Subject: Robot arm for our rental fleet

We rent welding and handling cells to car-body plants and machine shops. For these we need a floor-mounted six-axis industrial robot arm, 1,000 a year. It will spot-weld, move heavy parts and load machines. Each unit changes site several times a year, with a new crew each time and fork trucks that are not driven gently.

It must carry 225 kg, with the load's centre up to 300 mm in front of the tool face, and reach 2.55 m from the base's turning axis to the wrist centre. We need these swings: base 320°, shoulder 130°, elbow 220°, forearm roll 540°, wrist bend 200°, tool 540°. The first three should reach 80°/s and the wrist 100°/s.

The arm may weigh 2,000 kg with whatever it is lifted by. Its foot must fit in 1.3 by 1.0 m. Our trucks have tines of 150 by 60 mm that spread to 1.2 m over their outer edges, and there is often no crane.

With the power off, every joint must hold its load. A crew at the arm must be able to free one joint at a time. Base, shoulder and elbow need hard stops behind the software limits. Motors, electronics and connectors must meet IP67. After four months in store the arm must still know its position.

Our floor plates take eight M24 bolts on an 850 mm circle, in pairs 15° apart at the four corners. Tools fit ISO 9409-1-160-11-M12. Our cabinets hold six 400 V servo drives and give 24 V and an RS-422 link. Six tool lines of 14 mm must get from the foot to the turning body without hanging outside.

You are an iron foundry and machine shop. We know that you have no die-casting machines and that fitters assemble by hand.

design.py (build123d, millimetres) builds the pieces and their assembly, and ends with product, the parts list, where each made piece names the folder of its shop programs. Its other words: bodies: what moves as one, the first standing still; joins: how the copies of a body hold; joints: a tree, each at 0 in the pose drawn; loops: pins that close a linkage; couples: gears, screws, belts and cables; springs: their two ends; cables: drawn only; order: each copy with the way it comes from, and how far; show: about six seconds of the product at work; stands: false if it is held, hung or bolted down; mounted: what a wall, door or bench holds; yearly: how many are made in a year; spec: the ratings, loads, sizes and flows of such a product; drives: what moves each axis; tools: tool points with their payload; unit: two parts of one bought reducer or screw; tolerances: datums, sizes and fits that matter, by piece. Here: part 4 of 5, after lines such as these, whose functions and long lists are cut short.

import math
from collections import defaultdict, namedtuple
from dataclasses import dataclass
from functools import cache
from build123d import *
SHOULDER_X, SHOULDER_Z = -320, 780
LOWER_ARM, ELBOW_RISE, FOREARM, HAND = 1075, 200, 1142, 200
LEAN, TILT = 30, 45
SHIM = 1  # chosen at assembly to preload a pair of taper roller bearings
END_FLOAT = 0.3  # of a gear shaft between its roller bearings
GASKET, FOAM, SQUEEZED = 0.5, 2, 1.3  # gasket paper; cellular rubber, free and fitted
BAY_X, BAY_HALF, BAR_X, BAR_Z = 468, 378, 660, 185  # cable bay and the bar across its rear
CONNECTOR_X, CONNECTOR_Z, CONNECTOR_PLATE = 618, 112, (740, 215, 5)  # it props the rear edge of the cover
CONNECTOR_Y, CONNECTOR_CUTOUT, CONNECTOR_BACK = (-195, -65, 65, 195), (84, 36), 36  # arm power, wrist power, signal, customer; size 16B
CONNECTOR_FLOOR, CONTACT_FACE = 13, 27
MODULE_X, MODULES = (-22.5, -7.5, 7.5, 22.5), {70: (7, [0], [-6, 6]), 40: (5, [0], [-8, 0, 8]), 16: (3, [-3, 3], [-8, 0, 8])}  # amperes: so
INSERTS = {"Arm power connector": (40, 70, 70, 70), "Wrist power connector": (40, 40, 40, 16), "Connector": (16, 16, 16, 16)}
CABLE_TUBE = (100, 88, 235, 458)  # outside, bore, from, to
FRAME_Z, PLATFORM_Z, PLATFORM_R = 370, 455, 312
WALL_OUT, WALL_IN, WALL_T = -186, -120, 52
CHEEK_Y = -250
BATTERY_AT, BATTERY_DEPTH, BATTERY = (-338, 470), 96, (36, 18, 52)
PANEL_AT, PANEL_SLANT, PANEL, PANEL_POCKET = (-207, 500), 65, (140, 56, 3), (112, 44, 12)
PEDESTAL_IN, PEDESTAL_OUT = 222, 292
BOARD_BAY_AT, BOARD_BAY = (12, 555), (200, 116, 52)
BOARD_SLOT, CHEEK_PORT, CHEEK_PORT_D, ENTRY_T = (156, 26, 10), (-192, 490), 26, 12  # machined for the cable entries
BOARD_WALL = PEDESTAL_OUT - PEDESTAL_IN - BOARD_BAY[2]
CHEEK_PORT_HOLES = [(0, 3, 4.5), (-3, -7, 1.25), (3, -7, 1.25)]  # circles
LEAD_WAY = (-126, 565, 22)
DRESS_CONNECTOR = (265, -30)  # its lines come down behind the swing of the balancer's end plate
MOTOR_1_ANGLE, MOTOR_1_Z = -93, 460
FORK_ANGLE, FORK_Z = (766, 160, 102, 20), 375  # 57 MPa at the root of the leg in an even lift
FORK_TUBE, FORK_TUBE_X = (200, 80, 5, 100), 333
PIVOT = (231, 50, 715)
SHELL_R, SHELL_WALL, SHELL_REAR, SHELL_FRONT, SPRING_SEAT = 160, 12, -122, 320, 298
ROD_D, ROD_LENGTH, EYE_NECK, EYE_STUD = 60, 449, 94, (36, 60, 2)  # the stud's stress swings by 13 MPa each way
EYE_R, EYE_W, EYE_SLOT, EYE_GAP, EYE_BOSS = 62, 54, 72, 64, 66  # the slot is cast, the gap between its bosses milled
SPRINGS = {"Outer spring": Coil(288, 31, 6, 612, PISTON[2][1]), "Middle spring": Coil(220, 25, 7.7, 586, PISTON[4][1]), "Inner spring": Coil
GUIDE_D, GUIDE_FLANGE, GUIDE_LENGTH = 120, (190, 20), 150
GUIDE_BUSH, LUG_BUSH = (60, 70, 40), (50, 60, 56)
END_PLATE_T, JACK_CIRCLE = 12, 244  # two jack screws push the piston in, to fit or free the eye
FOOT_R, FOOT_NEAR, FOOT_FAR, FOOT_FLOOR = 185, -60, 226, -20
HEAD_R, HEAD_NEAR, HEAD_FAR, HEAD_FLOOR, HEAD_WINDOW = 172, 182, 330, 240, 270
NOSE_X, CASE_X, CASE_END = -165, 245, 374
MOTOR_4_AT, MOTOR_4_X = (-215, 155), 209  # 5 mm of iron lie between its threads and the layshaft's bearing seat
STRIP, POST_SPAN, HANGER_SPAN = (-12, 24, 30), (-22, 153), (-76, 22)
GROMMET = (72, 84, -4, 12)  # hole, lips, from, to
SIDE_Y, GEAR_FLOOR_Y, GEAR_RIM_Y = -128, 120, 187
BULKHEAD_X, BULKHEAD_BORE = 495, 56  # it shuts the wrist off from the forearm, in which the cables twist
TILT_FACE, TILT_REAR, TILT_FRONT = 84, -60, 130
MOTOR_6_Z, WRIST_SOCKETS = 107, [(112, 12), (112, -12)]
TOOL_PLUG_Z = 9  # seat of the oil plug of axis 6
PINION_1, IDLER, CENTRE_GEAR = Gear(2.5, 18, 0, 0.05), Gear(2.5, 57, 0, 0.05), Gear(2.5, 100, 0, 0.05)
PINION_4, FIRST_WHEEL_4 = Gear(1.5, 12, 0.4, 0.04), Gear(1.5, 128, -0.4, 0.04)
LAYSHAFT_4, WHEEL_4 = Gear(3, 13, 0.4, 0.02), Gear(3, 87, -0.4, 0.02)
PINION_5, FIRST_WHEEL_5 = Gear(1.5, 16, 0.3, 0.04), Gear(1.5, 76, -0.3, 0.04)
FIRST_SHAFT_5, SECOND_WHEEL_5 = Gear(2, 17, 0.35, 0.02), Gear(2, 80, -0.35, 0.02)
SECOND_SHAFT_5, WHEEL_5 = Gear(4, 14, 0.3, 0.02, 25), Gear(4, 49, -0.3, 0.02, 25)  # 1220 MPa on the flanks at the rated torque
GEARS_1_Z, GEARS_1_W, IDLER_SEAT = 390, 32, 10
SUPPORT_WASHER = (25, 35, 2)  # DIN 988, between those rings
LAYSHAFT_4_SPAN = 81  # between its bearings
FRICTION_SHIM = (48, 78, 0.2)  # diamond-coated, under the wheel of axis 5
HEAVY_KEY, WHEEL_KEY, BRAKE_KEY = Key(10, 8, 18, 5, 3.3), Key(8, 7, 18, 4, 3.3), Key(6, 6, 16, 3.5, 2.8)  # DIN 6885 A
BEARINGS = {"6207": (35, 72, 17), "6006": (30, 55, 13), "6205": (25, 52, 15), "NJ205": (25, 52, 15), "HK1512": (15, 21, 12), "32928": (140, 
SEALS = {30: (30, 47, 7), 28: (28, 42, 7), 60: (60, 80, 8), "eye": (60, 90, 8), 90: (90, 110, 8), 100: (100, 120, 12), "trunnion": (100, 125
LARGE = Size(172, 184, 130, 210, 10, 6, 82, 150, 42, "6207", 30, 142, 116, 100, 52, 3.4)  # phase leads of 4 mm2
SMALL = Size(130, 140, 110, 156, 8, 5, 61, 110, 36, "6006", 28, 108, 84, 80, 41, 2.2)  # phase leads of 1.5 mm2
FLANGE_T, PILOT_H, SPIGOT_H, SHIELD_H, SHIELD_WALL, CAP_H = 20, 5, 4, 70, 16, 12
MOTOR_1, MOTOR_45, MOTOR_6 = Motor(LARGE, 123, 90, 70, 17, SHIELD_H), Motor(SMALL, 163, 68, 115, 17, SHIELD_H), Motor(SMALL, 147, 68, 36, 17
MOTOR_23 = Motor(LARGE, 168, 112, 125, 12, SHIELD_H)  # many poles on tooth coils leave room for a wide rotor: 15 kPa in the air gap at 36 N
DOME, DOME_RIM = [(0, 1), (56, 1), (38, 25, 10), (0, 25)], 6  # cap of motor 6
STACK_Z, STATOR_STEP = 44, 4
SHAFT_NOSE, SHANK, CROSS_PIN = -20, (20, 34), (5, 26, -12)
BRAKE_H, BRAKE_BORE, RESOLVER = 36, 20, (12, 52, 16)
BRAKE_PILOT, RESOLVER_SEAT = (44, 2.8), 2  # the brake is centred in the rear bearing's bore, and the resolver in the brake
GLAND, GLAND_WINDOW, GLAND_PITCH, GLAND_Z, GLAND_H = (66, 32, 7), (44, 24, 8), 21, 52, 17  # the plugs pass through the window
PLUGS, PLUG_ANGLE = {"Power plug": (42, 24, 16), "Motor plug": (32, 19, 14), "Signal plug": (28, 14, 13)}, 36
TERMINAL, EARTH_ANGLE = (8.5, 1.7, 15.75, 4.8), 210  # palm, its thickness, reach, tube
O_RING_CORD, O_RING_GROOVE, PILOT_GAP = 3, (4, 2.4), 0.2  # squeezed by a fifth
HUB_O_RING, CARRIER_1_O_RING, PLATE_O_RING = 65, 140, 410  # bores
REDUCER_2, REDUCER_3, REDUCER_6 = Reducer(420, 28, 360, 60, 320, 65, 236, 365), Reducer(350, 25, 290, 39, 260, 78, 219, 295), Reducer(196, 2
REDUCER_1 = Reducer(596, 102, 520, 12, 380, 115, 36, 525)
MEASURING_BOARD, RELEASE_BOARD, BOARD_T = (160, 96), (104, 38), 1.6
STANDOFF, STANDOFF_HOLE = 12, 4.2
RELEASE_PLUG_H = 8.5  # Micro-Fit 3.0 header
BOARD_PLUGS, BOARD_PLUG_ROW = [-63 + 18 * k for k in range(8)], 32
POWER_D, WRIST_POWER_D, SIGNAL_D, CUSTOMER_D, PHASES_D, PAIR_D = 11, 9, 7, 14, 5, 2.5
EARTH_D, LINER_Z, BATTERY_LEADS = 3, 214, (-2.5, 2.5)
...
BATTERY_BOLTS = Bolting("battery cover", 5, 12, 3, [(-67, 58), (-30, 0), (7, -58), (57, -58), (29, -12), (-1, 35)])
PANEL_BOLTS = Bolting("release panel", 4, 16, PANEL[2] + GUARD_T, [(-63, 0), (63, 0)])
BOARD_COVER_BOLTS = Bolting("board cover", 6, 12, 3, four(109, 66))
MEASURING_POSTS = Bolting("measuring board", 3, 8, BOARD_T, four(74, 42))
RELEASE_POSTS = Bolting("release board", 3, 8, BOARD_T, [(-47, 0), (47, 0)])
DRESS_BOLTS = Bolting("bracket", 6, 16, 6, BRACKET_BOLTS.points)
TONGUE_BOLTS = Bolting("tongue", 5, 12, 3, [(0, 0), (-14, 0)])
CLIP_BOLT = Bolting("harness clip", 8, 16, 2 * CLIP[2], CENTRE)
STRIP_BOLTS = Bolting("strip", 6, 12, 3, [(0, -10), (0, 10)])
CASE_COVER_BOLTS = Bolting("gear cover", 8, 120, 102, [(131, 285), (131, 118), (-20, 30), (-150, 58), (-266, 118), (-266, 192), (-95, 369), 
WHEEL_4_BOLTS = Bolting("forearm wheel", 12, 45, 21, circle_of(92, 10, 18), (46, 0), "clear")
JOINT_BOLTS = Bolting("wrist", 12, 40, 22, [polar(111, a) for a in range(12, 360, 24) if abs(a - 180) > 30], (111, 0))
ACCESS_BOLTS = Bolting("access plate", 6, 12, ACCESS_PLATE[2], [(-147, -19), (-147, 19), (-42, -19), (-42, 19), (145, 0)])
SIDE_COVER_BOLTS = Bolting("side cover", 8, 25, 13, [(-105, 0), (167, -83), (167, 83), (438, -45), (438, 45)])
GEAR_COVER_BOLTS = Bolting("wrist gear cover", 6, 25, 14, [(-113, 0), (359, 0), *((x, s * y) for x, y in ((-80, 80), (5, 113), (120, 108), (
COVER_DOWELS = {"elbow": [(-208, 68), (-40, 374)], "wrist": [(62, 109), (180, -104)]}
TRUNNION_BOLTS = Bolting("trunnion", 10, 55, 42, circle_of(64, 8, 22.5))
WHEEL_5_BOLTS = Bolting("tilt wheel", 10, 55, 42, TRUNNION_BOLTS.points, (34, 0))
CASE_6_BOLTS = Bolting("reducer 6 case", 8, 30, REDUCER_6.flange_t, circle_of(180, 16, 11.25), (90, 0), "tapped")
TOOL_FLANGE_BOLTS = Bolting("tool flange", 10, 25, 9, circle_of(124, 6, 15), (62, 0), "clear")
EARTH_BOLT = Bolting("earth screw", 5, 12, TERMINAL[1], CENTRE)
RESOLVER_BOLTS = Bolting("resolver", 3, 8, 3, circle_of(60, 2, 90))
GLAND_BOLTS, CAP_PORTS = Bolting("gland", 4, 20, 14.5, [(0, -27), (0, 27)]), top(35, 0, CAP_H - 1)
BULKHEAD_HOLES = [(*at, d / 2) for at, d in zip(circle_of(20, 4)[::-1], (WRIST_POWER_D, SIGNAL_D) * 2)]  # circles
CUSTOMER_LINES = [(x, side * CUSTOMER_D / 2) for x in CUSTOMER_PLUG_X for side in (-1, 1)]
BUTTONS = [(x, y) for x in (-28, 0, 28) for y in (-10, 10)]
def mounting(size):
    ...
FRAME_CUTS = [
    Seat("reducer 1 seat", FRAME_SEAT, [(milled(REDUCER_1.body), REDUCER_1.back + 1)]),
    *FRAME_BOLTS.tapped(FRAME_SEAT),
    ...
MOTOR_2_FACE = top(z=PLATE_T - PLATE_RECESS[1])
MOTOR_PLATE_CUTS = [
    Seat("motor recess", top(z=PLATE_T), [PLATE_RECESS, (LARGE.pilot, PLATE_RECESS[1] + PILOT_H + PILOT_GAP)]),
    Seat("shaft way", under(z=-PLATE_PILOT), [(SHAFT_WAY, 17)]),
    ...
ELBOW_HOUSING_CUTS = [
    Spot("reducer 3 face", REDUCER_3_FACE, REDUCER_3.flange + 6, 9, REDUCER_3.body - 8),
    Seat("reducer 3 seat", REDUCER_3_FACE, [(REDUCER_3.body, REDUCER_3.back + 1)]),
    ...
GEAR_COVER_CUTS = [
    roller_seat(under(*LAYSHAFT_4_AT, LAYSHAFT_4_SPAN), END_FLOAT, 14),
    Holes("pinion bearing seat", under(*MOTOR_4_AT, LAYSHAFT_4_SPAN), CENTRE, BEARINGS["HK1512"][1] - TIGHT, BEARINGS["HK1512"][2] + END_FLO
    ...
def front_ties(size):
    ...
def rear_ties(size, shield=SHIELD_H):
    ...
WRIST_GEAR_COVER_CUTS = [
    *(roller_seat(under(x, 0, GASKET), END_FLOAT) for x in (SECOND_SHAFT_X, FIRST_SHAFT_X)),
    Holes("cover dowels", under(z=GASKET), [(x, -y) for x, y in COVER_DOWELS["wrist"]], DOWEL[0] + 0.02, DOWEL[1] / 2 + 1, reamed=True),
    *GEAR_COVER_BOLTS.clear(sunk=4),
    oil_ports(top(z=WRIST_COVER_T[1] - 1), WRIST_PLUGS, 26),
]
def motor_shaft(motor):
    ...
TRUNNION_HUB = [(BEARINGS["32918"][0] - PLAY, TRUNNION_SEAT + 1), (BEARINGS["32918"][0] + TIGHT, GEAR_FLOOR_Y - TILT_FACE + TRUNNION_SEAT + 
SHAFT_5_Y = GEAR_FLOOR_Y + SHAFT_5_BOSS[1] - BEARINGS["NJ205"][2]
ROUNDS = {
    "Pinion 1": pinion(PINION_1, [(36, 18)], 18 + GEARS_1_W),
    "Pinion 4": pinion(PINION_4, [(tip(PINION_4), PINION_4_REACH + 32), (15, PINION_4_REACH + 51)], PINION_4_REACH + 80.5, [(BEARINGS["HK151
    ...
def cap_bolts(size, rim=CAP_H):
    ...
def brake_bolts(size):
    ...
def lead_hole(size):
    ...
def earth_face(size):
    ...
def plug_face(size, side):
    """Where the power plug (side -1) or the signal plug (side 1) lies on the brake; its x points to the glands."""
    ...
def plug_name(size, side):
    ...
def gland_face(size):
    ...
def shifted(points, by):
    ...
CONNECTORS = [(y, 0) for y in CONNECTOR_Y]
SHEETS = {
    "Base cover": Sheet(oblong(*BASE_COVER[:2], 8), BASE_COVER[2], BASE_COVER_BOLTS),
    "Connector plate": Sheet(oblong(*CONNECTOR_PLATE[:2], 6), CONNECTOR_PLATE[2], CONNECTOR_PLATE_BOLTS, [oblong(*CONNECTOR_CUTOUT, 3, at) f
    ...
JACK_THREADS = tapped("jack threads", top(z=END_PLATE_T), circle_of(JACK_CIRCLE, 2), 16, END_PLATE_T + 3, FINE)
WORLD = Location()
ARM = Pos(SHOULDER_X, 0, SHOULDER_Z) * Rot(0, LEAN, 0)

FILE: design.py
ELBOW = ARM * Pos(0, 0, LOWER_ARM) * Rot(0, -LEAN, 0)
WRIST = ELBOW * Pos(-FOREARM, 0, ELBOW_RISE)
TILTED = WRIST * Rot(0, -90 - TILT, 0)
BALANCER = Pos(PIVOT) * Rot(0, 90 - bearing_to(PIVOT_AT, EYE_AT), 0)

PLACES, BODIES, JOINS, PIECES = defaultdict(list), defaultdict(list), [], {}


def within(link, plane):
    return Plane(link * plane.location)


class Bench:
    """Steps of assembly on one link. A piece comes in along its own z, from the far side if the travel is negative."""

    def __init__(self, name, body, link=WORLD):
        self.name, self.body, self.link, self.steps = name, body, link, []

    def place(self, piece, plane, body=None):
        PLACES[piece].append(self.link * plane.location)
        BODIES[body or self.body].append(name := f"{piece}-{len(PLACES[piece])}")
        return name

    def step(self, names, plane, travel):
        way = {"from": within(self.link, plane).z_dir * math.copysign(1, travel), "travel": abs(travel)} if travel else {}
        self.steps.append({"put": names, **way})

    def put(self, piece, plane=Plane.XY, travel=0, into=None, body=None, way=None, join="press"):
        name = self.place(piece, plane, body)
        self.step([name], way or plane, travel)
        if into:
            JOINS.append([name, into, join])
        return name

    def fit(self, group, plane, travel):
        self.steps.append({"group": group.name, "steps": group.steps})
        self.step([f"@{group.name}"], plane, travel)

    def screw(self, bolts, plane=Plane.XY, body=None, kind="Screw", from_the_side=False):
        piece = f"{kind} M{bolts.d}x{bolts.length}"
        PIECES[piece] = {"bought": f"ISO4762 M{bolts.d}x{bolts.length}", "finish": ORANGE if kind == PAINTED else "blackened steel"}
        screws, face = [self.place(piece, on(plane, at, bolts.grip), body) for at in bolts.points], within(self.link, plane)
        if from_the_side:
            self.steps += [{"put": [name], "path": [face.z_dir * (bolts.length + 5), on(face, at, -math.hypot(*at) / 10).origin - face.origin]} for name, at in zip(screws, bolts.points)]
        else:
            self.step(screws, plane, bolts.length + 5)

    def earth(self, face):
        self.put("Earth terminal", face, 20)
        self.screw(EARTH_BOLT, face)

    def o_ring(self, bore, face, gap=0, body=None):
        PIECES[f"O-ring {bore}"] = {"bought": f"ORING {bore}x{O_RING_CORD}", "finish": "black rubber", "material": "rubber NBR"}
        self.put(f"O-ring {bore}", face.offset(gap - O_RING_GROOVE[1] / 2), 70, body=body)

    def dowel(self, at, plane, into, body=None):
        return self.put("Dowel", on(plane, at, -DOWEL[1] / 2), DOWEL[1], into, body)

    def bearing(self, number, plane, travel, housing, shaft):
        """Both rings at once; housing and shaft are the bodies that carry them."""
        rings = [self.place(f"Bearing {number} outer ring", plane, housing), self.place(f"Bearing {number} inner ring", plane, shaft)]
        self.step(rings, plane, travel)
        return rings


def seated(rings, housing, shaft):
    JOINS.extend([[rings[0], housing, "press"], [rings[1], shaft, "press"]])


def meshing(gear, at, angle, mate, mate_at):
    """The angle at which a mate's teeth fall into the gaps of a gear that stands at an angle."""
    line = bearing_to(at, mate_at)
    return line + 180 + 180 / mate.teeth - (angle - line) * gear.teeth / mate.teeth


ORANGE, PAINTED = "#e2661b paint", "Painted screw"
SIZE_NAME = {LARGE: "Large", SMALL: "Small"}
MOTOR_NAME = {MOTOR_1: "1", MOTOR_23: "23", MOTOR_45: "45", MOTOR_6: "6"}
DRIVEN = {}


def build_motor(axis, motor, body, place, gear, turn=0, shield=None, cap=None, bench=None, housing=None, brake=None, bearing_at=0):
    """A servo motor with brake and resolver, its tube set in flange sealant; that of axis 6 is built into the housing on its bench."""
    size, kind, name, spinning = motor.size, SIZE_NAME[motor.size], MOTOR_NAME[motor], f"rotor {axis}"
    case, shaft, tube = Bench(f"motor {axis}", body, place), Bench(spinning, spinning, place), Bench(f"stator {axis}", body, place)
    spun, back = on(top(), turn=turn), top(z=FLANGE_T + motor.tube)
    wall_face, end = back.offset(SHIELD_WALL), back.offset(motor.shield + GASKET)
    ports = within(end.location, CAP_PORTS) if cap else within(back.location, gland_face(size))
    if bench:
        case.steps = bench.steps
    flange = housing or case.put(f"{kind} flange")
    case.put(f"Lip seal {size.nose}", under(z=SEALS[size.nose][2] - PILOT_H), 30, flange)
    spindle = shaft.put(f"Motor shaft {name}", spun)
    rotor = shaft.put(f"Rotor {name}", spun.offset(STACK_Z), 220, spindle)
    seated(shaft.bearing(size.bearing, under(z=FLANGE_T + SPIGOT_H), 60, body, spinning), flange, spindle)
    rear_rings = shaft.bearing("6205", back.offset(-SPIGOT_H), 80, body, spinning)
    shaft.put("Brake key", within(spun.location, motor_shaft(motor).key_floor), 20, spindle)
    if housing:
        stator = case.put(f"Stator {name}", top(z=STACK_Z), motor.tube + 10, housing, join="glue")
    else:
        stator = tube.put(f"Stator {name}", top(z=STACK_Z), motor.tube + 10, tube.put(f"Stator tube {name}", top(z=FLANGE_T)), join="glue")
        case.fit(tube, back, 20)
        case.screw(front_ties(size), under(z=FLANGE_T))
    case.fit(shaft, back, motor.tube + 60)
    JOINS.append([rear_rings[1], spindle, "press"])
    case.put("Wave spring", back.offset(BEARINGS["6205"][2] - SPIGOT_H), 70)
    case.put(shield or f"{kind} shield", back, 80)
    case.screw(rear_ties(size, motor.shield), back)
    case.earth(within(back.location, earth_face(size)))
    brake = brake or f"{kind} brake"
    case.step([magnet := case.place(brake, wall_face), hub := case.place(f"{brake} disc", on(wall_face, turn=turn), spinning)], back, 60)
    case.screw(brake_bolts(size), wall_face)
    case.step([case.place("Resolver", wall_face.offset(BRAKE_H)), sensor := case.place("Resolver rotor", wall_face.offset(BRAKE_H - RESOLVER_SEAT), spinning)], back, 30)
    JOINS.extend([[hub, spindle, "press"], [sensor, spindle, "press"]])
    case.screw(RESOLVER_BOLTS, wall_face.offset(BRAKE_H))
    for side in [] if housing else (-1, 1):
        case.put(plug_name(size, side), within(back.location, plug_face(size, side)), 40, magnet, join="glue")
    case.put(f"{kind} cap gasket", end.offset(-GASKET), 30)
    case.put(cap or f"{kind} cap", end, 30)
    case.screw(cap_bolts(size, DOME_RIM if housing else CAP_H), end, kind=PAINTED)
    if not housing:
        case.put("Gland" if size == LARGE else "Small gland", ports, 15)  # it is opened again, with the cap, to plug in the harness
        case.screw(GLAND_BOLTS, ports, kind=PAINTED)
        case.o_ring(size.o_ring, under(z=-PILOT_H), PILOT_GAP)
    nose = flipped(spun.offset(SHAFT_NOSE))
    if bearing_at:
        propped = Bench(f"input gear {axis}", spinning, place)
        toothed = propped.put(gear, nose, 0, spindle, join="glue")
        JOINS.append([propped.bearing("6006", nose.offset(bearing_at), -bearing_at - 60, body, spinning)[1], toothed, "press"])
        case.fit(propped, nose, 45)
    else:
        toothed = case.put(gear, nose, 45, spindle, spinning, join="glue")
    case.put("Cross pin", within(spun.location, rear(-CROSS_PIN[1] / 2, 0, CROSS_PIN[2])), 35, spindle, spinning)
    DRIVEN[axis] = {"by": [stator, rotor], "gear": toothed, "plane": Plane(place), "body": body, "motor": motor, "ports": ports}
    return case


def build_hand():
    bench = Bench("hand", "hand", TILTED)
    housing, seat = bench.put("Tilt housing"), top(z=TILT_FRONT)
    build_motor(6, MOTOR_6, "hand", TILTED * on(under(z=MOTOR_6_Z), turn=180).location, "Reducer 6 input gear", 0, "Short shield", "Domed cap", bench=bench, housing=housing, brake="Light brake")
    build_reducer(bench, 6, REDUCER_6, CASE_6_BOLTS, seat, seat, "flange", TOOL_FLANGE_BOLTS)
    bench.put("Tool flange", seat.offset(REDUCER_6.out), 20, body="flange")
    bench.screw(TOOL_FLANGE_BOLTS, seat.offset(REDUCER_6.out), "flange")
    bench.put("Oil plug", seat.offset(REDUCER_6.out + TOOL_PLUG_Z), 20, body="flange")
    return bench


def build_reducer(bench, axis, unit, bolts, seat, carrier_plane, output, output_bolts):
    gearbox = Bench(f"reducer {axis}", bench.body, bench.link)
    gearbox.step([case := gearbox.place(f"Reducer {axis} case", seat), carrier := gearbox.place(f"Reducer {axis} carrier", carrier_plane, output)], seat, 0)
    gearbox.dowel(bolts.dowel, flipped(seat), case)
    gearbox.dowel(output_bolts.dowel, carrier_plane.offset(unit.out), carrier, output)
    gearbox.o_ring(unit.o_ring, flipped(seat))
    gearbox.o_ring(HUB_O_RING, seat.offset(unit.out), body=output)
    bench.fit(gearbox, seat, unit.back + 30)
    bench.screw(bolts, seat)


def geared_shaft(body, link, plane, shaft, wheel, rise):
    """A pinion shaft with its keyed or splined wheel, and the inner rings of its roller bearings."""
    bench, shape = Bench(body, body, link), ROUNDS[shaft]
    spindle = bench.put(shaft, plane)
    if shape.key:
        bench.put({HEAVY_KEY: "Heavy key", WHEEL_KEY: "Wheel key"}[shape.key[0]], within(plane.location, shape.key_floor), 20, spindle)
    bench.put(wheel, plane.offset(rise), 70 if rise > shape.teeth[1] else -70, spindle)
    for end in (flipped(plane.offset(shape.start)), plane.offset(shape.outside[-1][1])):
        bench.put("Bearing NJ205 inner ring", end.offset(-BEARINGS["NJ205"][2]), 30, spindle)
    return bench


def shaft_bearings(bench, y, travel, housing):
    for x in (SECOND_SHAFT_X, FIRST_SHAFT_X):
        bench.put("Bearing NJ205 outer ring", far(x, y), travel, housing)


def build_wrist():
    bench = Bench("wrist", "forearm", WRIST)
    housing = bench.put("Wrist housing")
    bench.dowel(JOINT_BOLTS.dowel, JOINT_FACE, housing)
    bench.fit(build_hand(), front(), 320)
    faces = [within(WRIST.inverse() * TILTED, face) for face in TRUNNION_FACES]
    shaft_bearings(bench, SHAFT_5_Y, 90, housing)
    bench.put("Dowel", on(faces[1], WHEEL_5_BOLTS.dowel, -DOWEL[1] / 2), 130, "Tilt housing-1", "hand")
    bench.put("Friction shim", faces[1], 130, body="hand")
    for face, piece, bolts in zip(faces, ("Trunnion", "Wheel 5"), (TRUNNION_BOLTS, WHEEL_5_BOLTS)):
        shoulder = face.offset(TRUNNION_HUB[1][1] - SHIM - BEARINGS["32918"][2])
        bench.put("Lip seal 90", shoulder.offset(-9), 110, housing)
        hub = Bench(piece.lower(), "hand", WRIST)
        bench.put("Bearing 32918 outer ring", shoulder, 100, housing)
        spindle = hub.put(piece, face)
        hub.put("Shim 90", face.offset(TRUNNION_HUB[1][1] - SHIM), -50)
        hub.put("Bearing 32918 inner ring", shoulder, -50, spindle)
        if bolts.dowel:
            hub.o_ring(SMALL.o_ring, flipped(face.offset(FRICTION_SHIM[2])), FRICTION_SHIM[2])
        bench.fit(hub, face, 120)
        bench.screw(bolts, face, "hand")
    bench.put("Trunnion seal", flipped(SIDE_FACE), -20, housing)
    bench.put("Trunnion cable entry", faces[0], 70, "Trunnion-1", "hand")
    bench.put("Wrist cable entry", rear(BULKHEAD_X), 50, housing, join="snap")
    second = meshing(WHEEL_5, (0, 0), -90 - TILT, SECOND_SHAFT_5, (SECOND_SHAFT_X, 0))
    first = meshing(SECOND_WHEEL_5, (SECOND_SHAFT_X, 0), second, FIRST_SHAFT_5, (FIRST_SHAFT_X, 0))
    pair = Bench("gear shafts 5", "forearm", WRIST)  # they are meshed on the bench, and go in together
    for stage, x, turn, rise, travel in (("First", FIRST_SHAFT_X, first, 21, 0), ("Second", SECOND_SHAFT_X, second, 52, 60)):
        plane = on(far(x, SHAFT_5_Y), turn=turn)
        pair.fit(geared_shaft(f"{stage.lower()} shaft 5", WRIST, plane, f"{stage} shaft 5", f"{stage} wheel 5", rise), front(), travel)
    bench.fit(pair, far(), 90)
    cover = Bench("wrist gear cover", "forearm", WRIST)
    shaft_bearings(cover, GEAR_RIM_Y + GASKET, -30, cover.put("Wrist gear cover", GEAR_RIM_FACE))
    close_gear_case(bench, GEAR_RIM_FACE, housing, "wrist", cover, GEAR_COVER_BOLTS, WRIST_GEAR_COVER_CUTS[-1], 30)
    turn = -meshing(FIRST_WHEEL_5, (FIRST_SHAFT_X, 0), first, PINION_5, (MOTOR_5_X, 0))
    bench.fit(build_motor(5, MOTOR_45, "forearm", WRIST * MOTOR_5_FACE.location, "Pinion 5", turn, shield="Ported shield"), MOTOR_5_FACE, 300)
    bench.screw(mounting(SMALL), MOTOR_5_FACE, kind=PAINTED)
    for at, side in zip(WRIST_SOCKETS, (1, -1)):
        bench.put(plug_name(SMALL, side), on(SIDE_FACE, at), 20, housing, join="glue")
    bench.put("Side gasket", SIDE_FACE, 60)
    bench.put("Side cover", SIDE_FACE.offset(SQUEEZED), 60)
    bench.screw(SIDE_COVER_BOLTS, SIDE_FACE.offset(SQUEEZED), kind=PAINTED)
    return bench

def plug(bench, ports, link=WORLD):
    for at in ports.points:
        bench.put("Oil plug", within(link, on(ports.plane, at)), 20)


def close_gear_case(bench, face, housing, name, cover, bolts, ports, travel):
    for at in COVER_DOWELS[name]:
        bench.dowel(at, face, housing)
    bench.put(f"{name.title()} gasket", face, travel)
    bench.fit(cover, face, travel)
    bench.screw(bolts, face, kind=PAINTED)
    plug(bench, ports, face.location)


def named(cuts, name):
    return next(cut for cut in cuts if cut.name == name)


def build_upper_arm():
    bench = Bench("upper arm", "elbow", ELBOW)
    housing, axis = bench.put("Elbow housing"), on(CASE_FACE, AXIS_4_AT)
    seated(bench.bearing("32928", NOSE_FACE.offset(NOSE_X - FRONT_BEARING_X - BEARINGS["32928"][2]), 70, "elbow", "forearm"), housing, "Forearm-1")
    bench.put("Lip seal 170", flipped(NOSE_FACE), -25, housing)
    tube = top(-FOREARM, *AXIS_4_AT)
    bench.put("Forearm", tube, 450, body="forearm", way=NOSE_FACE)
    seated(bench.bearing("32924", axis.offset(-BEARINGS["32924"][2]), 60, "elbow", "forearm"), housing, "Forearm-1")
    bench.dowel(WHEEL_4_BOLTS.dowel, axis.offset(SHAFT_END_X - CASE_X), "Forearm-1", "forearm")
    bench.put("Bearing NJ205 outer ring", on(CASE_FACE, LAYSHAFT_4_AT, -BEARINGS["NJ205"][2]), 30, housing)
    bench.put("Shim 120", axis, 30, body="forearm")
    hub = Bench("wheel 4", "forearm", ELBOW)
    wheel = hub.put("Wheel 4", axis)
    hub.o_ring(HUB_O_RING, flipped(axis.offset(SHAFT_END_X - CASE_X)))
    bench.fit(hub, axis, 40)
    bench.screw(WHEEL_4_BOLTS, axis.offset(SHAFT_END_X - CASE_X), "forearm")
    bench.put("Cable sleeve", axis.offset(ROUNDS["Wheel 4"].bore[1][1]), 30, wheel, "forearm")
    turn = meshing(WHEEL_4, AXIS_4_AT, 0, LAYSHAFT_4, LAYSHAFT_4_AT)
    bench.fit(geared_shaft("layshaft 4", ELBOW, on(CASE_FACE, LAYSHAFT_4_AT, turn=turn), "Layshaft 4", "First wheel 4", 53), axis, 80)
    cover = Bench("gear cover", "elbow", ELBOW)
    cover.put("Needle bearing", on(CASE_FACE, MOTOR_4_AT, LAYSHAFT_4_SPAN + END_FLOAT), -20, cover.put("Gear cover", CASE_FACE))
    cover.put("Bearing NJ205 outer ring", on(CASE_FACE, LAYSHAFT_4_AT, LAYSHAFT_4_SPAN), -30, "Gear cover-1")
    close_gear_case(bench, CASE_FACE, housing, "elbow", cover, CASE_COVER_BOLTS, named(GEAR_COVER_CUTS, "oil ports"), 160)
    bench.put("Lip seal 60", flipped(axis.offset(CASE_DEPTH)), -25, "Gear cover-1")
    for piece, face in (("Cable post", POST_FACE), ("Cable hanger", HANGER_FACE)):
        bench.put(piece, within(CASE_FACE.location, face), 20)
        bench.screw(STRIP_BOLTS, within(CASE_FACE.location, face))
    turn = -meshing(FIRST_WHEEL_4, LAYSHAFT_4_AT, turn, PINION_4, MOTOR_4_AT)
    bench.fit(build_motor(4, MOTOR_45, "elbow", ELBOW * on(MOTOR_4_FACE, turn=180).location, "Pinion 4", turn - 180, cap="Ported cap"), MOTOR_4_FACE, 140)
    bench.screw(mounting(SMALL), MOTOR_4_FACE, kind=PAINTED)
    build_reducer(bench, 3, REDUCER_3, CASE_3_BOLTS, REDUCER_3_FACE, on(REDUCER_3_FACE, turn=LEAN), "lower arm", HEAD_BOLTS)
    bench.fit(build_motor(3, MOTOR_23, "elbow", ELBOW * on(MOTOR_3_FACE, turn=180).location, "Reducer 3 input gear", bearing_at=INPUT_BEARING_AT), MOTOR_3_FACE, 220)
    bench.screw(mounting(LARGE), MOTOR_3_FACE, kind=PAINTED)
    plug(bench, named(ELBOW_HOUSING_CUTS, "oil ports"))
    bench.put("Harness tongue", TONGUE_FACE, 20)
    bench.screw(TONGUE_BOLTS, TONGUE_FACE)
    bench.fit(build_wrist(), NOSE_FACE, 30)
    bench.screw(JOINT_BOLTS, within(tube.location, JOINT_FACE), "forearm", PAINTED, from_the_side=True)
    bench.put("Access plate", within(tube.location, ACCESS_FACE), 20, body="forearm")
    bench.screw(ACCESS_BOLTS, within(tube.location, ACCESS_FACE), "forearm", PAINTED)
    return bench


def build_balancer():
    guide, rod, eye, bench = (Bench(name, body, BALANCER) for name, body in (("guide", "balancer"), ("piston", "rod"), ("eye", "rod"), ("balancer", "balancer")))
    nose, tail = top(z=SHELL_FRONT), under(z=SHELL_REAR)
    bench.put("Balancer shell")
    sleeve = guide.put("Guide", nose)
    guide.put("Guide bush", nose.offset(-GUIDE_LENGTH), -50, sleeve)
    guide.put("Guide bush", nose.offset(GUIDE_FLANGE[1] - SEALS[60][2] - GUIDE_BUSH[2]), 60, sleeve)
    guide.put("Lip seal 60", flipped(nose.offset(GUIDE_FLANGE[1])), -15, sleeve)
    bench.fit(guide, nose, GUIDE_LENGTH + 10)
    bench.screw(GUIDE_BOLTS, nose, kind=PAINTED)
    for name in SPRINGS:
        bench.put(name, under(z=SPRING_SEAT), 450)  # a press holds the springs until the end plate is on, then two jack screws until the eye is pinned
    rod.put("Rod", top(z=ROD_END))
    rod.put("Piston", top(z=ROD_END), -40)
    rod.screw(PISTON_BOLTS, under(z=ROD_END))
    bench.fit(rod, tail, 500)
    bench.put("End plate", tail, 20)
    bench.screw(END_PLATE_BOLTS, tail, kind=PAINTED)
    bench.put("Balancer cap", tail.offset(END_PLATE_T), 20)
    bench.screw(BALANCER_CAP_BOLTS, tail.offset(END_PLATE_T), kind=PAINTED)
    bench.put("Eye stud", top(z=EYE_Z - EYE_NECK + EYE_STUD[1] / 2), 40, body="rod")  # class 10.9, set with thread-locker
    middle = Plane((0, 0, EYE_Z), (0, 0, 1), (0, 1, 0))
    ring_name = eye.put("Rod eye", middle)
    seated(eye.bearing("22210", middle.offset(-BEARINGS["22210"][2] / 2), 50, "rod", "lower arm"), ring_name, "Eye pin-1")
    for face, seal in ((middle, "Eye seal"), (flipped(middle), "Lip seal 60")):
        eye.put(seal, flipped(face.offset(EYE_W / 2 - 1)), -15, ring_name)
        eye.put("Eye spacer", face.offset(BEARINGS["22210"][2] / 2), 25, body="lower arm")
    eye.put("Grease nipple", within(middle.location, NIPPLE_FACE), 10)
    bench.fit(eye, nose, 40)
    lugs = Bench("lugs", "frame")
    lugs.steps = bench.steps
    for face, side in zip(LUG_FACES, (near, far)):
        plane = side(PIVOT[0], face.origin.Y, PIVOT[2])
        lug = Bench(f"lug {len(PLACES['Lug']) + 1}", "frame")
        lug.put("Lug bush", plane.offset(-LUG_BUSH[2] / 2), 70, lug.put("Lug", plane))
        lugs.fit(lug, plane, 70)
    return bench


def board_on_cover(name, face, cover, board, posts, board_plane):
    bench, inward = Bench(name, "frame"), flipped(face.offset(SHEETS[cover].thickness))
    sheet = bench.put(cover, face)
    for at in posts.points:
        bench.put("Standoff", on(inward, at), -20, sheet)  # blind and self-clinching
    bench.put(board, board_plane(inward.offset(STANDOFF)), 20, way=inward)
    bench.screw(posts, inward.offset(STANDOFF))
    return bench


def build_frame():
    bench = Bench("frame", "frame")
    frame = bench.put("Frame")
    turn = meshing(CENTRE_GEAR, (0, 0), 0, IDLER, IDLER_AT)
    idler = Bench("idler", "idler")
    wheel = idler.put("Idler", on(top(*IDLER_AT, GEARS_1_Z), turn=turn))
    between = IDLER_FACE.offset(4 + BEARINGS["6205"][2])
    JOINS.append([idler.bearing("6205", IDLER_FACE.offset(4), -20, "idler", "frame")[0], wheel, "press"])
    idler.put("Support washer", between, 30, body="frame")
    JOINS.append([idler.bearing("6205", between.offset(SUPPORT_WASHER[2]), 20, "idler", "frame")[0], wheel, "press"])
    idler.put("Idler spacer", IDLER_FACE, -20, body="frame")
    bench.steps += [{"group": idler.name, "steps": idler.steps}, {"put": ["@idler"], "path": [(*polar(-28, MOTOR_1_ANGLE), 0), (0, 0, -80)]}]
    bench.put("Idler pin", IDLER_FACE, 60, frame)
    bench.screw(IDLER_BOLT, IDLER_FACE.offset(-IDLER_SEAT))
    bench.put("Lip seal 100", under(z=PLATFORM_Z), -20, frame)
    bench.put("Stop block", STOP_BLOCK_FACE, 20)
    bench.screw(STOP_BLOCK_BOLTS, STOP_BLOCK_FACE)
    plug(bench, named(FRAME_CUTS, "oil ports"))
    return bench, meshing(IDLER, IDLER_AT, turn, PINION_1, MOTOR_1_AT)


def build_robot():
    foot = Bench("base", "base")
    base = foot.put("Base")
    foot.earth(BASE_EARTH)
    foot.put("Tube liner", top(z=LINER_Z), 250, foot.put("Cable tube", top(z=CABLE_TUBE[2]), 40, base))
    unit = Bench("reducer 1", "base")
    parts = (("carrier", FRAME_SEAT, "base"), ("case", FRAME_SEAT, "frame"), ("centre shaft", top(z=GEARS_1_Z), "centre gear"))
    unit.step([unit.place(f"Reducer 1 {part}", plane, body) for part, plane, body in parts], top(), 0)
    unit.dowel(BASE_BOLTS.dowel, BASE_SEAT, "Reducer 1 carrier-1")
    unit.dowel(FRAME_BOLTS.dowel, flipped(FRAME_SEAT), "Reducer 1 case-1", "frame")
    unit.o_ring(CARRIER_1_O_RING, BASE_SEAT)
    unit.o_ring(REDUCER_1.o_ring, top(z=FRAME_Z), body="frame")
    unit.put("Oil plug", within(FRAME_SEAT.location, DRAIN_1_FACE), 20, body="frame")
    foot.fit(unit, top(), 230)
    foot.screw(BASE_BOLTS, BASE_SEAT)
    bench = Bench("robot", "frame")
    bench.fit(foot, top(), 0)
    bench.put("Centre gear", top(z=GEARS_1_Z), 80, body="centre gear")
    bench.screw(CENTRE_GEAR_BOLTS, top(z=GEARS_1_Z), "centre gear")
    frame, turn = build_frame()
    bench.fit(frame, top(), 100)
    bench.screw(FRAME_BOLTS, FRAME_SEAT, from_the_side=True)
    bench.fit(build_motor(1, MOTOR_1, "frame", on(MOTOR_1_FACE, turn=180).location, "Pinion 1", turn - 180), top(), 90)
    bench.screw(mounting(LARGE), MOTOR_1_FACE, kind=PAINTED)
    # Shoulder
    seat = within(ARM, FOOT_SEAT)
    build_reducer(bench, 2, REDUCER_2, CASE_2_BOLTS, REDUCER_2_FACE, seat.offset(-REDUCER_2.out), "lower arm", FOOT_BOLTS)
    plate = Bench("motor plate", "frame")
    plate.put("Motor plate", PLATE_FACE)
    plate.o_ring(PLATE_O_RING, flipped(PLATE_FACE))
    bench.fit(plate, PLATE_FACE, 20)
    bench.screw(PLATE_BOLTS, PLATE_FACE, kind=PAINTED)
    plug(bench, named(MOTOR_PLATE_CUTS, "oil ports"), PLATE_FACE.location)
    bench.fit(build_motor(2, MOTOR_23, "frame", PLATE_FACE.location * on(MOTOR_2_FACE, turn=-90).location, "Reducer 2 input gear"), PLATE_FACE, 80)
    bench.screw(mounting(LARGE), within(PLATE_FACE.location, MOTOR_2_FACE), kind=PAINTED)
    for face in DAMPER_2_FACES:
        bench.put("Large damper", face, 20)
        bench.screw(DAMPER_BOLTS, face)
    arm = Bench("lower arm", "lower arm", ARM)
    arm.steps = bench.steps
    arm.put("Lower arm", travel=25, way=far())
    arm.screw(FOOT_BOLTS, FOOT_SEAT)
    for k, (face, aside) in enumerate(zip(CLIP_FACES, (42, 15))):
        clip, out = Bench(f"harness clip {k + 1}", "lower arm", ARM), within(ARM, face)
        clip.put("Clip insert", across_trunk(through_clip(face)[0]), 40, clip.put("Harness clip", face), join="clamp")
        bench.steps += [{"group": clip.name, "steps": clip.steps}, {"put": [f"@{clip.name}"], "path": [out.z_dir * 10, out.x_dir * aside, out.z_dir * 260]}]
        arm.screw(CLIP_BOLT, face)
    for face in DAMPER_3_FACES:
        arm.put("Damper", face, 20)
        arm.screw(DAMPER_BOLTS, face)
    bench.fit(build_balancer(), rear(), 420)
    for face in LUG_FACES:
        bench.screw(LUG_BOLTS, face, kind=PAINTED)
    arm.put("Eye pin", EYE_PIN_FACE, 250, "Lower arm-1")
    arm.screw(EYE_PIN_BOLTS, EYE_PIN_FACE)
    jacks = Bench("jack threads", "balancer", BALANCER)
    jacks.steps = bench.steps
    plug(jacks, JACK_THREADS, under(z=SHELL_REAR).location)
    arm.earth(ARM_EARTH)
    arm.fit(build_upper_arm(), near(), 60)
    arm.screw(HEAD_BOLTS, HEAD_SEAT)
    # Harness, boards and covers
    for cover, face in (("Foot cover", FOOT_FACE), ("Head cover", HEAD_FACE)):
        arm.put(cover, face, 20)
        arm.screw(SHEETS[cover].screws, face, kind=PAINTED)
    arm.put("Grommet", across_trunk(tuple(HEAD_FACE.origin)), 20, "Head cover-1", join="snap")
    arm.put("Clamp grommet", flipped(across_trunk(tuple(FOOT_FACE.origin))), 20, "Foot cover-1", join="snap")
    bench.put("Wall bush", far(LEAD_WAY[0], WALL_OUT, LEAD_WAY[1]), -15, "Frame-1")
    bench.put("Long cable entry", BOARD_SLOT_FACE.offset(-BOARD_WALL), 80, "Frame-1", join="snap")
    bench.put("Round cable entry", CHEEK_PORT_FACE, -20, "Frame-1", join="snap")
    for gasket, face in (("Board gasket", BOARD_BAY_FACE), ("Panel gasket", PANEL_FACE), ("Battery gasket", BATTERY_FACE)):
        bench.put(gasket, face, 20)
    bay, panel, hatch = (face.offset(SQUEEZED) for face in (BOARD_BAY_FACE, PANEL_FACE, BATTERY_FACE))
    bench.fit(board_on_cover("measuring unit", bay, "Board cover", "Measuring board", MEASURING_POSTS, lambda plane: plane), bay, 40)
    bench.screw(BOARD_COVER_BOLTS, bay, kind=PAINTED)
    bench.fit(board_on_cover("brake release unit", panel, "Release panel", "Release board", RELEASE_POSTS, lambda plane: flipped(plane.offset(BOARD_T))), panel, 40)
    for at in BUTTONS:
        bench.put("Button", on(panel, at, PANEL[2]), 10, "Release panel-1", join="snap")
    bench.put("Button guard", panel.offset(PANEL[2]), 10)
    bench.screw(PANEL_BOLTS, panel)
    backup = Bench("battery unit", "frame")
    backup.put("Battery", BATTERY_SEAT, 10, backup.put("Battery cover", hatch), join="glue")
    bench.fit(backup, hatch, BATTERY_DEPTH)
    bench.screw(BATTERY_BOLTS, hatch, kind=PAINTED)
    for cover, face, body, kind in (("Guide plate", GUIDE_PLATE_FACE, "frame", "Screw"), ("Dress bracket", DRESS_FACE, "frame", PAINTED),
                                    ("Connector plate", CONNECTOR_FACE, "base", "Screw")):
        bench.put(cover, face, 20, body=body)
        bench.screw(SHEETS[cover].screws, face, body, kind)
    *sockets, customer = (on(CONNECTOR_FACE, at, CONNECTOR_PLATE[2]) for at in CONNECTORS)
    for piece, face in zip(INSERTS, sockets):
        bench.put(piece, face, CONNECTOR_BACK + 10, body="base")
        bench.screw(CONNECTOR_BOLTS, face, "base")
    # The plugs of the finished customer lines are drawn out through the open window, and latched into the housing before that is screwed on
    for face, body in ((customer, "base"), (on(DRESS_FACE, DRESS_CONNECTOR, DRESS_BOLTS.grip), "frame")):
        connector = Bench(f"customer connector on the {body}", body)
        housing = connector.put("Customer housing", face)
        for x in CUSTOMER_PLUG_X:
            connector.put("Customer plug", on(face, (x, 0)), -CONNECTOR_BACK - CONTACT_FACE - 2, housing, join="snap")
        bench.fit(connector, face, CONNECTOR_BACK + 10)
        bench.screw(CONNECTOR_BOLTS, face, body)
    bench.put("Base cover", BASE_COVER_FACE, 20, body="base")
    bench.screw(BASE_COVER_BOLTS, BASE_COVER_FACE, "base", PAINTED)
    round_post = within(ELBOW * CASE_FACE.location * POST_FACE.location, far(sum(STRIP[:2]) / 2, POST_STRAP_AT, STRIP[2] / 2))
    for strap, plane, body in (("Cable strap", within(ELBOW, top(*ELBOW_STRAP)), "elbow"), ("Cable strap", round_post, "elbow"), ("Blue cable strap", rear(*DRESS_STRAP), "frame")):
        bench.steps.append({"put": [bench.place(strap, plane.offset(-STRAP_W / 2), body)], "in_place": "tied"})
    JOINS.extend([["Cable strap-1", "Harness tongue-1", "tie"], ["Cable strap-2", "Cable post-1", "tie"]])
    # Fork-lift pockets, MAG welded
    for side, face in (("near", FORK_FACE), ("far", FAR_FORK_FACE)):
        pocket = Bench(f"{side} fork pocket", "frame", face.location)
        angle = pocket.put("Fork angle")
        for x in (-FORK_TUBE_X, FORK_TUBE_X):
            mouth = on(rear(x - FORK_TUBE[3] / 2, -FORK_TUBE[1] / 2, 8 + FORK_TUBE[0] / 2), turn=90)
            JOINS.append([pocket.put("Fork tube", mouth, 30, way=near()), angle, "weld"])
        bench.fit(pocket, face, 40)
        for at in FORK_BOLTS.points:
            bench.put("Washer", on(face, at, FORK_ANGLE[3]), 10)
        bench.screw(FORK_BOLTS, face)
    return bench.steps


# ======== Harness: a way is a list of stations (body, point, heading or None)

LINKS = {"base": WORLD, "frame": WORLD, "lower arm": ARM, "elbow": ELBOW, "forearm": WRIST, "hand": TILTED}
X, Y, Z = Vector(1, 0, 0), Vector(0, 1, 0), Vector(0, 0, 1)
CABLES = []


def way(body, *points, link=None):
    """Stations from points (x, y, z) or (x, y, z, heading) in a link's coordinates."""
    link = link or LINKS[body]
    return [(body, (link * Pos(p[:3])).position, (link * Pos(p[3])).position - link.position if p[3:] else None) for p in points]


def headed(stations):
    """Gives each station that has no heading that of the circle through it and its neighbours."""
    done = []
    for before, (body, at, heading), after in zip([None, *stations], stations, [*stations[1:], None]):
        if heading is None:
            chords = [(other[1] - at) * sign for other, sign in ((before, -1), (after, 1)) if other]
            heading = sum((chord / chord.length**2 for chord in chords), Vector())
        done.append((body, at, heading.normalized()))
    return done


def bundle(stations, count, radius, side):
    """Ways that lie round a middle line, the first of them starting on the given side."""
    strands = [[] for _ in range(count)]
    for body, at, heading in headed(stations):
        before = strands[0][-1][2] if strands[0] else heading
        side = (side - (heading + before) * (side.dot(heading) / (1 + heading.dot(before)))).normalized()
        for strand, (u, v) in zip(strands, circle_of(2 * radius, count)):
            strand.append((body, at + side * u + heading.cross(side) * v, heading))
    return strands


def through_clip(face):
    bore, width, band, reach = CLIP
    return [(*on(face, (-reach, side * width / 2), bore / 2 + band).origin, Z) for side in (-1, 1)]


# The trunk enters the lower arm along axis 2 and leaves along axis 3. Two grommets and two clips hold it fast in the arm,
# so that it moves only in the free loops outside: from the frame, and round the head's front and over the elbow.
TO_FOOT = headed([*way("frame", (-185, 185, 492), (-275, 275, 545), (SHOULDER_X, 305, 690, Z)), *way("lower arm", *((0, FOOT_FAR + y, 0, -Y) for y in GROMMET[:1:-1]))])
TRUNK = bundle([*TO_FOOT, *way("lower arm", (-12, 168, 62), (-80, 156, 180), (-104, 190, 390), *through_clip(CLIP_FACES[0]), (-70, 256, 690), *through_clip(CLIP_FACES[1]),
                               (0, 276, LOWER_ARM - 50, Z), *((0, HEAD_FAR + y, LOWER_ARM, Y) for y in GROMMET[2:])),
                *way("elbow", (-70, 425, 55, (-4, 0, 3)), (-190, 385, 148), (-252, 255, 197, -Y), (-215, 125, 305), (-172, 25, 360), (-134, -100, 328), (*ELBOW_STRAP, -Z))], len(TRUNK_CABLES), TRUNK_R, Z)


def across_trunk(point):
    """The plane square to the trunk at a point of the lower arm, with its x toward the first cable."""
    middle = (ARM * Pos(point[:3])).position
    _, at, heading = min(TRUNK[0], key=lambda station: (station[1] - middle).length)
    return within(ARM.inverse(), Plane(middle, heading.cross(at - middle).cross(heading), heading))


def cable(d, colour, *legs):
    CABLES.append({"d": d, "finish": f"{colour} rubber", "through": [list(station) for station in headed(sum(legs, []))]})


def from_base(y, z, lane, level, in_tube, collar=0):
    """From the back of a connector, under the deck and up through axis 1."""
    return [*way("base", (CONNECTOR_X + CONNECTOR_PLATE[2] - CONNECTOR_BACK - collar, y, CONNECTOR_Z + z, -X), (410, lane, level, -X), (in_tube[0] + 90, in_tube[1], level, -X), (*in_tube, level + 90, Z)),
            *way("frame", (*in_tube, CABLE_TUBE[3] - 8, Z))]


def into_motor(axis, side):
    """Through a gland to the power plug (side -1) or the signal plug (side 1) of a motor."""
    drive_unit, y = DRIVEN[axis], side * GLAND_PITCH / 2
    ports, motor = drive_unit["ports"], drive_unit["motor"]
    mouth, (length, _, height) = ports.origin + Y * y + ports.z_dir * GLAND_H, PLUGS[plug_name(motor.size, side)]
    face = plug_face(motor.size, side).offset(FLANGE_T + motor.tube)
    end = (on(face, (length / 2 - 3, 0), height) if ports.z_dir.Z > 0.5 else on(face, (length / 2, 0), height / 2)).origin
    return way(drive_unit["body"], *((*at, -ports.z_dir) for at in (mouth, mouth - ports.z_dir * GLAND_H, end)), link=drive_unit["plane"].location)


def onto_terminal(body, face):
    return way(body, (TERMINAL[2], 0, TERMINAL[3] / 2, -X), link=face.location)


def shield_of(axis):
    return DRIVEN[axis]["plane"].offset(FLANGE_T + DRIVEN[axis]["motor"].tube).location


def motor_leads(axis):
    """From the plugs of a motor to its winding, earth screw, brake and resolver."""
    motor, body, shield = DRIVEN[axis]["motor"], DRIVEN[axis]["body"], shield_of(axis)
    hole, brake = lead_hole(motor.size)[1], SHIELD_WALL + BRAKE_H
    winding = STACK_Z + motor.stack + motor.winding - FLANGE_T - motor.tube
    pole = lambda side, y, z: way(body, (-PLUGS[plug_name(motor.size, side)][0] / 2, y, z, -X), link=shield * plug_face(motor.size, side).location)
    for x, y in circle_of(1.2 * motor.size.lead, 3, 90):
        cable(motor.size.lead, "black", pole(-1, y, 5 - x), way(body, (x, hole + y, brake - 12, -Z), (x, hole + y, winding, -Z), link=shield))
    cable(EARTH_D, "green", pole(-1, 0, 11), way(body, (*polar(-hole, 266), brake + 6), (*polar(-hole, 246), SHIELD_WALL + 18, -Z), link=shield), onto_terminal(body, within(shield, earth_face(motor.size))))
    cable(PAIR_D, "red", pole(-1, 6, 9), way(body, (2, -38, brake + 8), (-10, -37, brake), link=shield))
    cable(PAIR_D, "grey", pole(1, 0, 9), way(body, (-2, 44, brake + 9), (*polar(RESOLVER[1] / 2, 110), brake + 9, -Y), link=shield))

def lay_harness():
    power, wrist_power, signal, customer = CONNECTOR_Y
    board_y, board_z = PEDESTAL_OUT + SQUEEZED + BOARD_COVER_BOLTS.grip - STANDOFF - BOARD_T, BOARD_BAY_AT[1] - BOARD_PLUG_ROW
    from_board = [way("frame", (BOARD_BAY_AT[0] + x, board_y, board_z, -Y), (BOARD_BAY_AT[0] + x, PEDESTAL_IN, board_z, -Y)) for x in BOARD_PLUGS]
    # Axes 1 and 2: out through the wall of the frame, and in loops to the motors
    wall_way = bundle(way("frame", (LEAD_WAY[0], WALL_IN, LEAD_WAY[1], -Y), (LEAD_WAY[0], WALL_OUT, LEAD_WAY[1], -Y)), 4, 9, X)
    loops = {1: [(-152, -250, 578), (-188, -290, 632)], 2: [(-140, -300, 575), (-176, -385, 508), (-238, -420, 498), (-296, -438, 552)]}
    for k, (axis, side) in enumerate(((1, -1), (1, 1), (2, 1), (2, -1))):
        spread = Y * -side if axis == 1 else Vector(0.6 * side, 0, 0.6 * side)
        loop = way("frame", *(tuple(Vector(p) + spread * 9) for p in loops[axis]))
        if side < 0:
            cable(POWER_D, "orange", from_base(power + MODULE_X[axis - 1], 0, -80 + 12 * axis, 26, (-32 + 12 * axis, -24 - 3 * axis)), way("frame", (-80 + 12 * axis, -50, 520)), wall_way[k], loop, into_motor(axis, side))
        else:
            cable(SIGNAL_D, "light grey", from_board[3 + axis], way("frame", (-30, 90 - 9 * axis, 474), (-100 + 9 * axis, -20, 505)), wall_way[k], loop, into_motor(axis, side))
    # Axes 3 to 6
    trunk = list(TRUNK)
    cable(EARTH_D, "green", from_base(power - 12, 12, -62, 40, (-16, 0)), way("frame", (-80, 70, 500)), TO_FOOT, onto_terminal("lower arm", within(ARM, ARM_EARTH)))
    cable(EARTH_D, "green", from_base(power - 24, 12, 0, 0, (0, 0))[:1], way("base", (BAY_X + 20, -190, 145)), onto_terminal("base", BASE_EARTH))
    for k, d in enumerate(TRUNK_CABLES[::2]):
        rise = from_base(wrist_power + MODULE_X[k - 1] if k else power + MODULE_X[3], 0, -40 + 12 * k, 26, (-28 + 4 * k, -8 + 11 * k))
        trunk[2 * k], trunk[2 * k + 1] = rise + way("frame", (-75 + 7 * k, 35 + 10 * k, 494)) + trunk[2 * k], from_board[k] + trunk[2 * k + 1]
    for k, (d, colour, side) in enumerate(((POWER_D, "orange", -1), (SIGNAL_D, "light grey", 1))):
        cable(d, colour, trunk[k], way("elbow", (-168 - 6 * side, -205, 125), (-190 - 6 * side, -275, 35 - 9 * side)), into_motor(3, side))
        cable(min(d, WRIST_POWER_D), "orange", trunk[2 + k], way("elbow", (-135, -215, 152 - 14 * side)), into_motor(4, side))
    # Axes 5 and 6: round motor 3, along the hanger, and from behind through axis 4
    branch = headed([*way("elbow", (-112, -262, 98), (-84, -366, 24), (62, -368, -56, X), (185, -325, -36), (330, -130, 2)),
                     *way("elbow", (CASE_END + 16, -52, 6), (CASE_END + 118, -14, 44), (CASE_END + 100, 0, 165), (CASE_END + 8, 0, ELBOW_RISE, -X)), *way("forearm", (900, 0, -30, -X), (560, 0, 0, -X))])
    wrist = [strand + way("forearm", (BULKHEAD_X + ENTRY_T, y, z, -X), (BULKHEAD_X, y, z, -X)) for strand, (y, z, _) in zip(bundle(branch, 4, 7, X), BULKHEAD_HOLES)]
    cable(26, "black", branch[1:5])
    for k, (d, colour, side) in enumerate(((WRIST_POWER_D, "orange", -1), (SIGNAL_D, "light grey", 1))):
        socket = WRIST_SOCKETS[1 - k]
        cable(d, colour, trunk[4 + k], wrist[k], way("forearm", (465, -16, 14 * side), (413, -104, 18 * side, -Y)), into_motor(5, side))
        cable(d, colour, trunk[6 + k], wrist[2 + k], way("forearm", (450, -12, 28 * side), (388, -80, 40 * side), (364, -134, 58 * side), (325, -146, 80 * side), (245, -146, 78 * side), (185, -140, 38 * side),
                                                          (socket[0] + PLUGS[plug_name(SMALL, side)][0] / 2, SIDE_Y - 7, socket[1], -X)))
    for axis in range(1, 6):
        motor_leads(axis)
    # Motor 6: from its plugs under the side cover through the near trunnion
    hole, shield = lead_hole(SMALL)[1], TILT_REAR - SHIELD_WALL
    down = lambda x: [(x, hole - 16, -2, Y), (x, hole, -18, -Z), (x, hole, shield, -Z)]
    leads = (("black", -15, -6, way("hand", (0, -66, 7, Y), (0, -44, MOTOR_6_Z - STACK_Z - MOTOR_6.stack - MOTOR_6.winding))),
             ("red", -9, 2, way("hand", *down(-3), (-3, -SMALL.brake / 2, shield - 20))),
             ("grey", 12, 6, way("hand", *down(3), (4, hole + 1, shield - BRAKE_H + 3, -Z), (9, -36, shield - BRAKE_H - 8, Y), (9, -24.5, shield - BRAKE_H - 8, Y))),
             ("green", -12, -2, way("hand", *down(0)) + way("hand", (*polar(-hole, 254), SHIELD_WALL + 11), link=shield_of(6)) + onto_terminal("hand", within(shield_of(6), earth_face(SMALL)))))
    for (colour, z, lane, inside), (x, y, r) in zip(leads, TRUNNION_HOLES):
        cable(2 * r, colour, way("forearm", (WRIST_SOCKETS[0][0] - PLUGS[plug_name(SMALL, z)][0] / 2, SIDE_Y - 8, z, -X), (28, SIDE_Y - 32, lane, -X), (0, SIDE_Y - 6, lane, Y)),
              way("hand", (x, y, ENTRY_T, -Z), (x, y, 0, -Z), link=TILTED * TRUNNION_FACES[0].location), inside)
    # Measuring board, brake release, battery, and the customer's lines
    cable(SIGNAL_D, "grey", from_base(signal, 0, 22, 42, (14, 24)), way("frame", (40, 80, 505), (BOARD_BAY_AT[0] + BOARD_PLUGS[6], PEDESTAL_IN, board_z, Y), (BOARD_BAY_AT[0] + BOARD_PLUGS[6], board_y, board_z, Y)))
    release, cell = PANEL_FACE.origin, on(BATTERY_SEAT, (12, 0), BATTERY[2]).origin
    ports = [way("frame", (x, y, 0, Z), (x, y, ENTRY_T, Z), link=CHEEK_PORT_FACE.location) for x, y, _ in CHEEK_PORT_HOLES]
    cable(WRIST_POWER_D, "grey", from_base(wrist_power + MODULE_X[3], 0, -50, 40, (-8, -14)), way("frame", (-60, -24, 486), (-150, -55, 495)), ports[0],
          way("frame", (release.X, CHEEK_Y - SQUEEZED - PANEL[2] + STANDOFF + BOARD_T + RELEASE_PLUG_H, release.Z, -Y)))
    for colour, port, side in zip(("red", "black"), ports[1:], BATTERY_LEADS):
        start = [(body, at + X * side, heading) for body, at, heading in from_board[7] + way("frame", (20, 130, 480), (-170, 0, 470))]
        cable(PAIR_D, colour, start, port, way("frame", (-230, -166, 478 + side, -X), (cell.X + 25, -168, 470 + side, -X), (*(cell + Z * side), -Y)))
    plugs = on(DRESS_FACE, DRESS_CONNECTOR, DRESS_BOLTS.grip - CONNECTOR_BACK - PLUG_COLLAR)
    dress = way("frame", (12, -137, 590, Z), (5, -137, 790, Z), (52, -134, 866), (165, -124, 888), (*DRESS_STRAP, X), (375, -60, 925), (385, 30, 955), (405, 128, 915))
    for k, strand, in_tube in zip((3, 5, 1, 0, 2, 4), [dress, *bundle(dress, 5, CUSTOMER_D, X)], shifted([*CENTRE, *circle_of(2 * CUSTOMER_D, 5)], (19, -8))):
        x, y = CUSTOMER_LINES[k]
        cable(CUSTOMER_D, "black", from_base(customer + x, y, 40 + CUSTOMER_D * k, 58, in_tube, PLUG_COLLAR), strand, way("frame", (*on(plugs, (x, y)).origin, Y)))


ORDER = build_robot()
lay_harness()

# ======== Parts list

def made(material, finish, *names):
    PIECES.update({name: {"folder": name.lower().replace(" ", "_"), "material": material, "finish": finish} for name in names})


def bought(name, description, grams, finish="ground steel", material="steel", **more):
    PIECES[name] = {"bought": description, "grams": grams, "finish": finish, "material": material, **more}


def outside_thread(d, length, pitch=FINE):
    return [{"male": True, "d": d, "pitch": pitch, "from": [0, 0, 0], "to": [0, 0, -length]}]


made("ductile iron", ORANGE, "Base", "Frame", "Motor plate", "Lower arm", "Elbow housing", "Forearm", "Wrist housing", "Tilt housing", "Balancer shell", "Guide", "Rod eye", "Lug")
made("ductile iron", "cast iron", "Piston")
made("aluminium A356", ORANGE, "Gear cover", "Side cover", "Wrist gear cover", "Balancer cap", "Large flange", "Small flange", "Large shield", "Small shield", "Short shield", "Ported shield", "Domed cap", "Large cap", "Small cap", "Ported cap")
made("aluminium 6063-T6", ORANGE, "Stator tube 1", "Stator tube 23", "Stator tube 45")
made("case-hardening steel 16MnCr5", "ground steel", "Eye pin", *(name for name, shape in ROUNDS.items() if shape.teeth))
made("alloy steel 42CrMo4", "steel", "Idler pin", "Trunnion", *(f"Motor shaft {name}" for name in MOTOR_NAME.values()))
made("steel C45", "steel", "Idler spacer", "Eye spacer", "Cable tube", "Cable sleeve")
made("steel C45", "blackened steel", "Tool flange")
made("hardened shaft steel", "chrome", "Rod")
made("spring steel", "blackened steel", *SPRINGS)  # coiled hot, the middle one left-handed
made("mild steel S235", ORANGE, "Battery cover", "Board cover", "Foot cover", "Head cover", "Access plate", "End plate", "Dress bracket", "Cable hanger", "Stop block")
made("mild steel S235", "#2b2826 paint", "Release panel", "Button guard", "Fork angle", "Fork tube")
made("galvanised steel DX51D", "zinc steel", "Base cover", "Guide plate", "Cable post", "Harness tongue")
made("mild steel S235", "zinc steel", "Connector plate")
made("card", "dark green card", "Elbow gasket", "Wrist gasket", "Large cap gasket", "Small cap gasket")  # oil-proof fibre gasket sheet
made("foam", "black rubber", "Battery gasket", "Panel gasket", "Board gasket", "Side gasket")  # closed-cell NBR
made("FR4", "green", "Measuring board", "Release board")

REDUCERS = {1: "hollow cycloidal reducer 36:1, 4900 N m, with main bearings and seals", 2: "cycloidal reducer 236:1, 7000 N m, with main bearings and seals",
            3: "cycloidal reducer 219:1, 4900 N m, with main bearings and seals", 6: "cycloidal reducer 129:1, 780 N m, with main bearings and seals"}
bought("Reducer 1 case", REDUCERS[1], 92000, ORANGE, threads=[{"male": False, "d": 16, "pitch": FINE, "from": DRAIN_1_FACE.origin, "to": DRAIN_1_FACE.offset(-14).origin}])
bought("Reducer 1 carrier", REDUCERS[1], 78000, threads=BASE_BOLTS.threads(top(z=REDUCER_1.out)))
bought("Reducer 1 centre shaft", REDUCERS[1], 6200, threads=CENTRE_GEAR_BOLTS.threads())
for number, reducer, pattern, masses in ((2, REDUCER_2, FOOT_BOLTS, (29000, 68000, 390)), (3, REDUCER_3, HEAD_BOLTS, (17000, 41000, 1150)), (6, REDUCER_6, TOOL_FLANGE_BOLTS, (3500, 6800, 290))):
    bought(f"Reducer {number} case", REDUCERS[number], masses[0])
    bought(f"Reducer {number} carrier", REDUCERS[number], masses[1], threads=pattern.threads(top(z=reducer.out)))
    bought(f"Reducer {number} input gear", REDUCERS[number], masses[2])
for number, rating, masses in (("1", "150 x 70, 400 V 14 A, 22 N m", (7200, 2600)), ("23", "150 x 125, 400 V 22 A, 36 N m", (7400, 5800)),
                               ("45", "110 x 115, 400 V 9 A, 20 N m", (5500, 2300)), ("6", "110 x 36, 400 V 5 A, 6.4 N m", (2200, 720))):
    bought(f"Stator {number}", f"frameless servo motor {rating}, with thermistor", masses[0], "copper")
    bought(f"Rotor {number}", f"frameless servo motor {rating}, with thermistor", masses[1])
for brake_name, rating, masses in (("Large brake", "64 N m, 24 V 30 W", (2050, 370)), ("Small brake", "29 N m, 24 V 20 W", (1020, 200)), ("Light brake", "10 N m, 24 V 20 W", (1020, 200))):
    bought(brake_name, f"spring-applied brake {rating}, with pilot and resolver seat", masses[0], "blackened steel", threads=RESOLVER_BOLTS.threads(top(z=BRAKE_H)))
    bought(f"{brake_name} disc", f"spring-applied brake {rating}, with pilot and resolver seat", masses[1])
for number, mass in (("6207", 290), ("6006", 120), ("6205", 130), ("NJ205", 140), ("32928", 2550), ("32924", 1800), ("32918", 830), ("22210", 630)):
    family = {"6": "ball bearing", "3": "taper roller bearing", "2": "spherical roller bearing", "N": "cylindrical roller bearing"}[number[0]]
    for race_name, share in zip(("outer", "inner"), (0.7, 0.3) if number[0] == "N" else (0.4, 0.6)):
        bought(f"Bearing {number} {race_name} ring", f"{family} {number}, {' x '.join(map(str, BEARINGS[number]))}", round(share * mass), material="bearing steel 100Cr6")
for number, seal_size in SEALS.items():
    bought(f"{number.title()} seal" if isinstance(number, str) else f"Lip seal {number}", f"rotary shaft seal {' x '.join(map(str, seal_size))}, type A, nbr", round(seal_size[1] * seal_size[2] / 25), "black rubber", "rubber NBR")
bought("Resolver", "frameless resolver size 21, 7 V 4 kHz", 150)
bought("Resolver rotor", "frameless resolver size 21, 7 V 4 kHz", 60, "copper")
bought("Guide bush", "sintered bronze bush 60 x 70 x 40", 270, "bronze", "sintered bronze")
bought("Lug bush", "sintered bronze bush 50 x 60 x 56", 320, "bronze", "sintered bronze")
bought("Wheel key", "parallel key DIN 6885 A 8 x 7 x 18", 7)
bought("Brake key", "parallel key DIN 6885 A 6 x 6 x 16", 4)
bought("Oil plug", "screw plug M16x1.5 with captive seal, hexagon socket 8", 24, ORANGE, threads=outside_thread(16, 10))
for gland_name, lead_d in (("Gland", POWER_D), ("Small gland", WRIST_POWER_D)):
    bought(gland_name, f"split cable gland frame with seal, for two plugged cables of {lead_d} and {SIGNAL_D} mm, IP67", 38, ORANGE, "PA6")
bought("Damper", "polyurethane buffer 46 x 26 x 40 on a steel backing plate", 85, "black rubber", "polyurethane")
bought("Large damper", "polyurethane buffer 46 x 46 x 40 on a steel backing plate", 160, "black rubber", "polyurethane")
bought("Grommet", "split rubber clamping grommet for 8 cables, hole 72", 90, "black rubber", "rubber NBR")
bought("Long cable entry", "split cable entry grommet with lips, for 9 cables, IP67", 85, "black rubber", "rubber NBR")
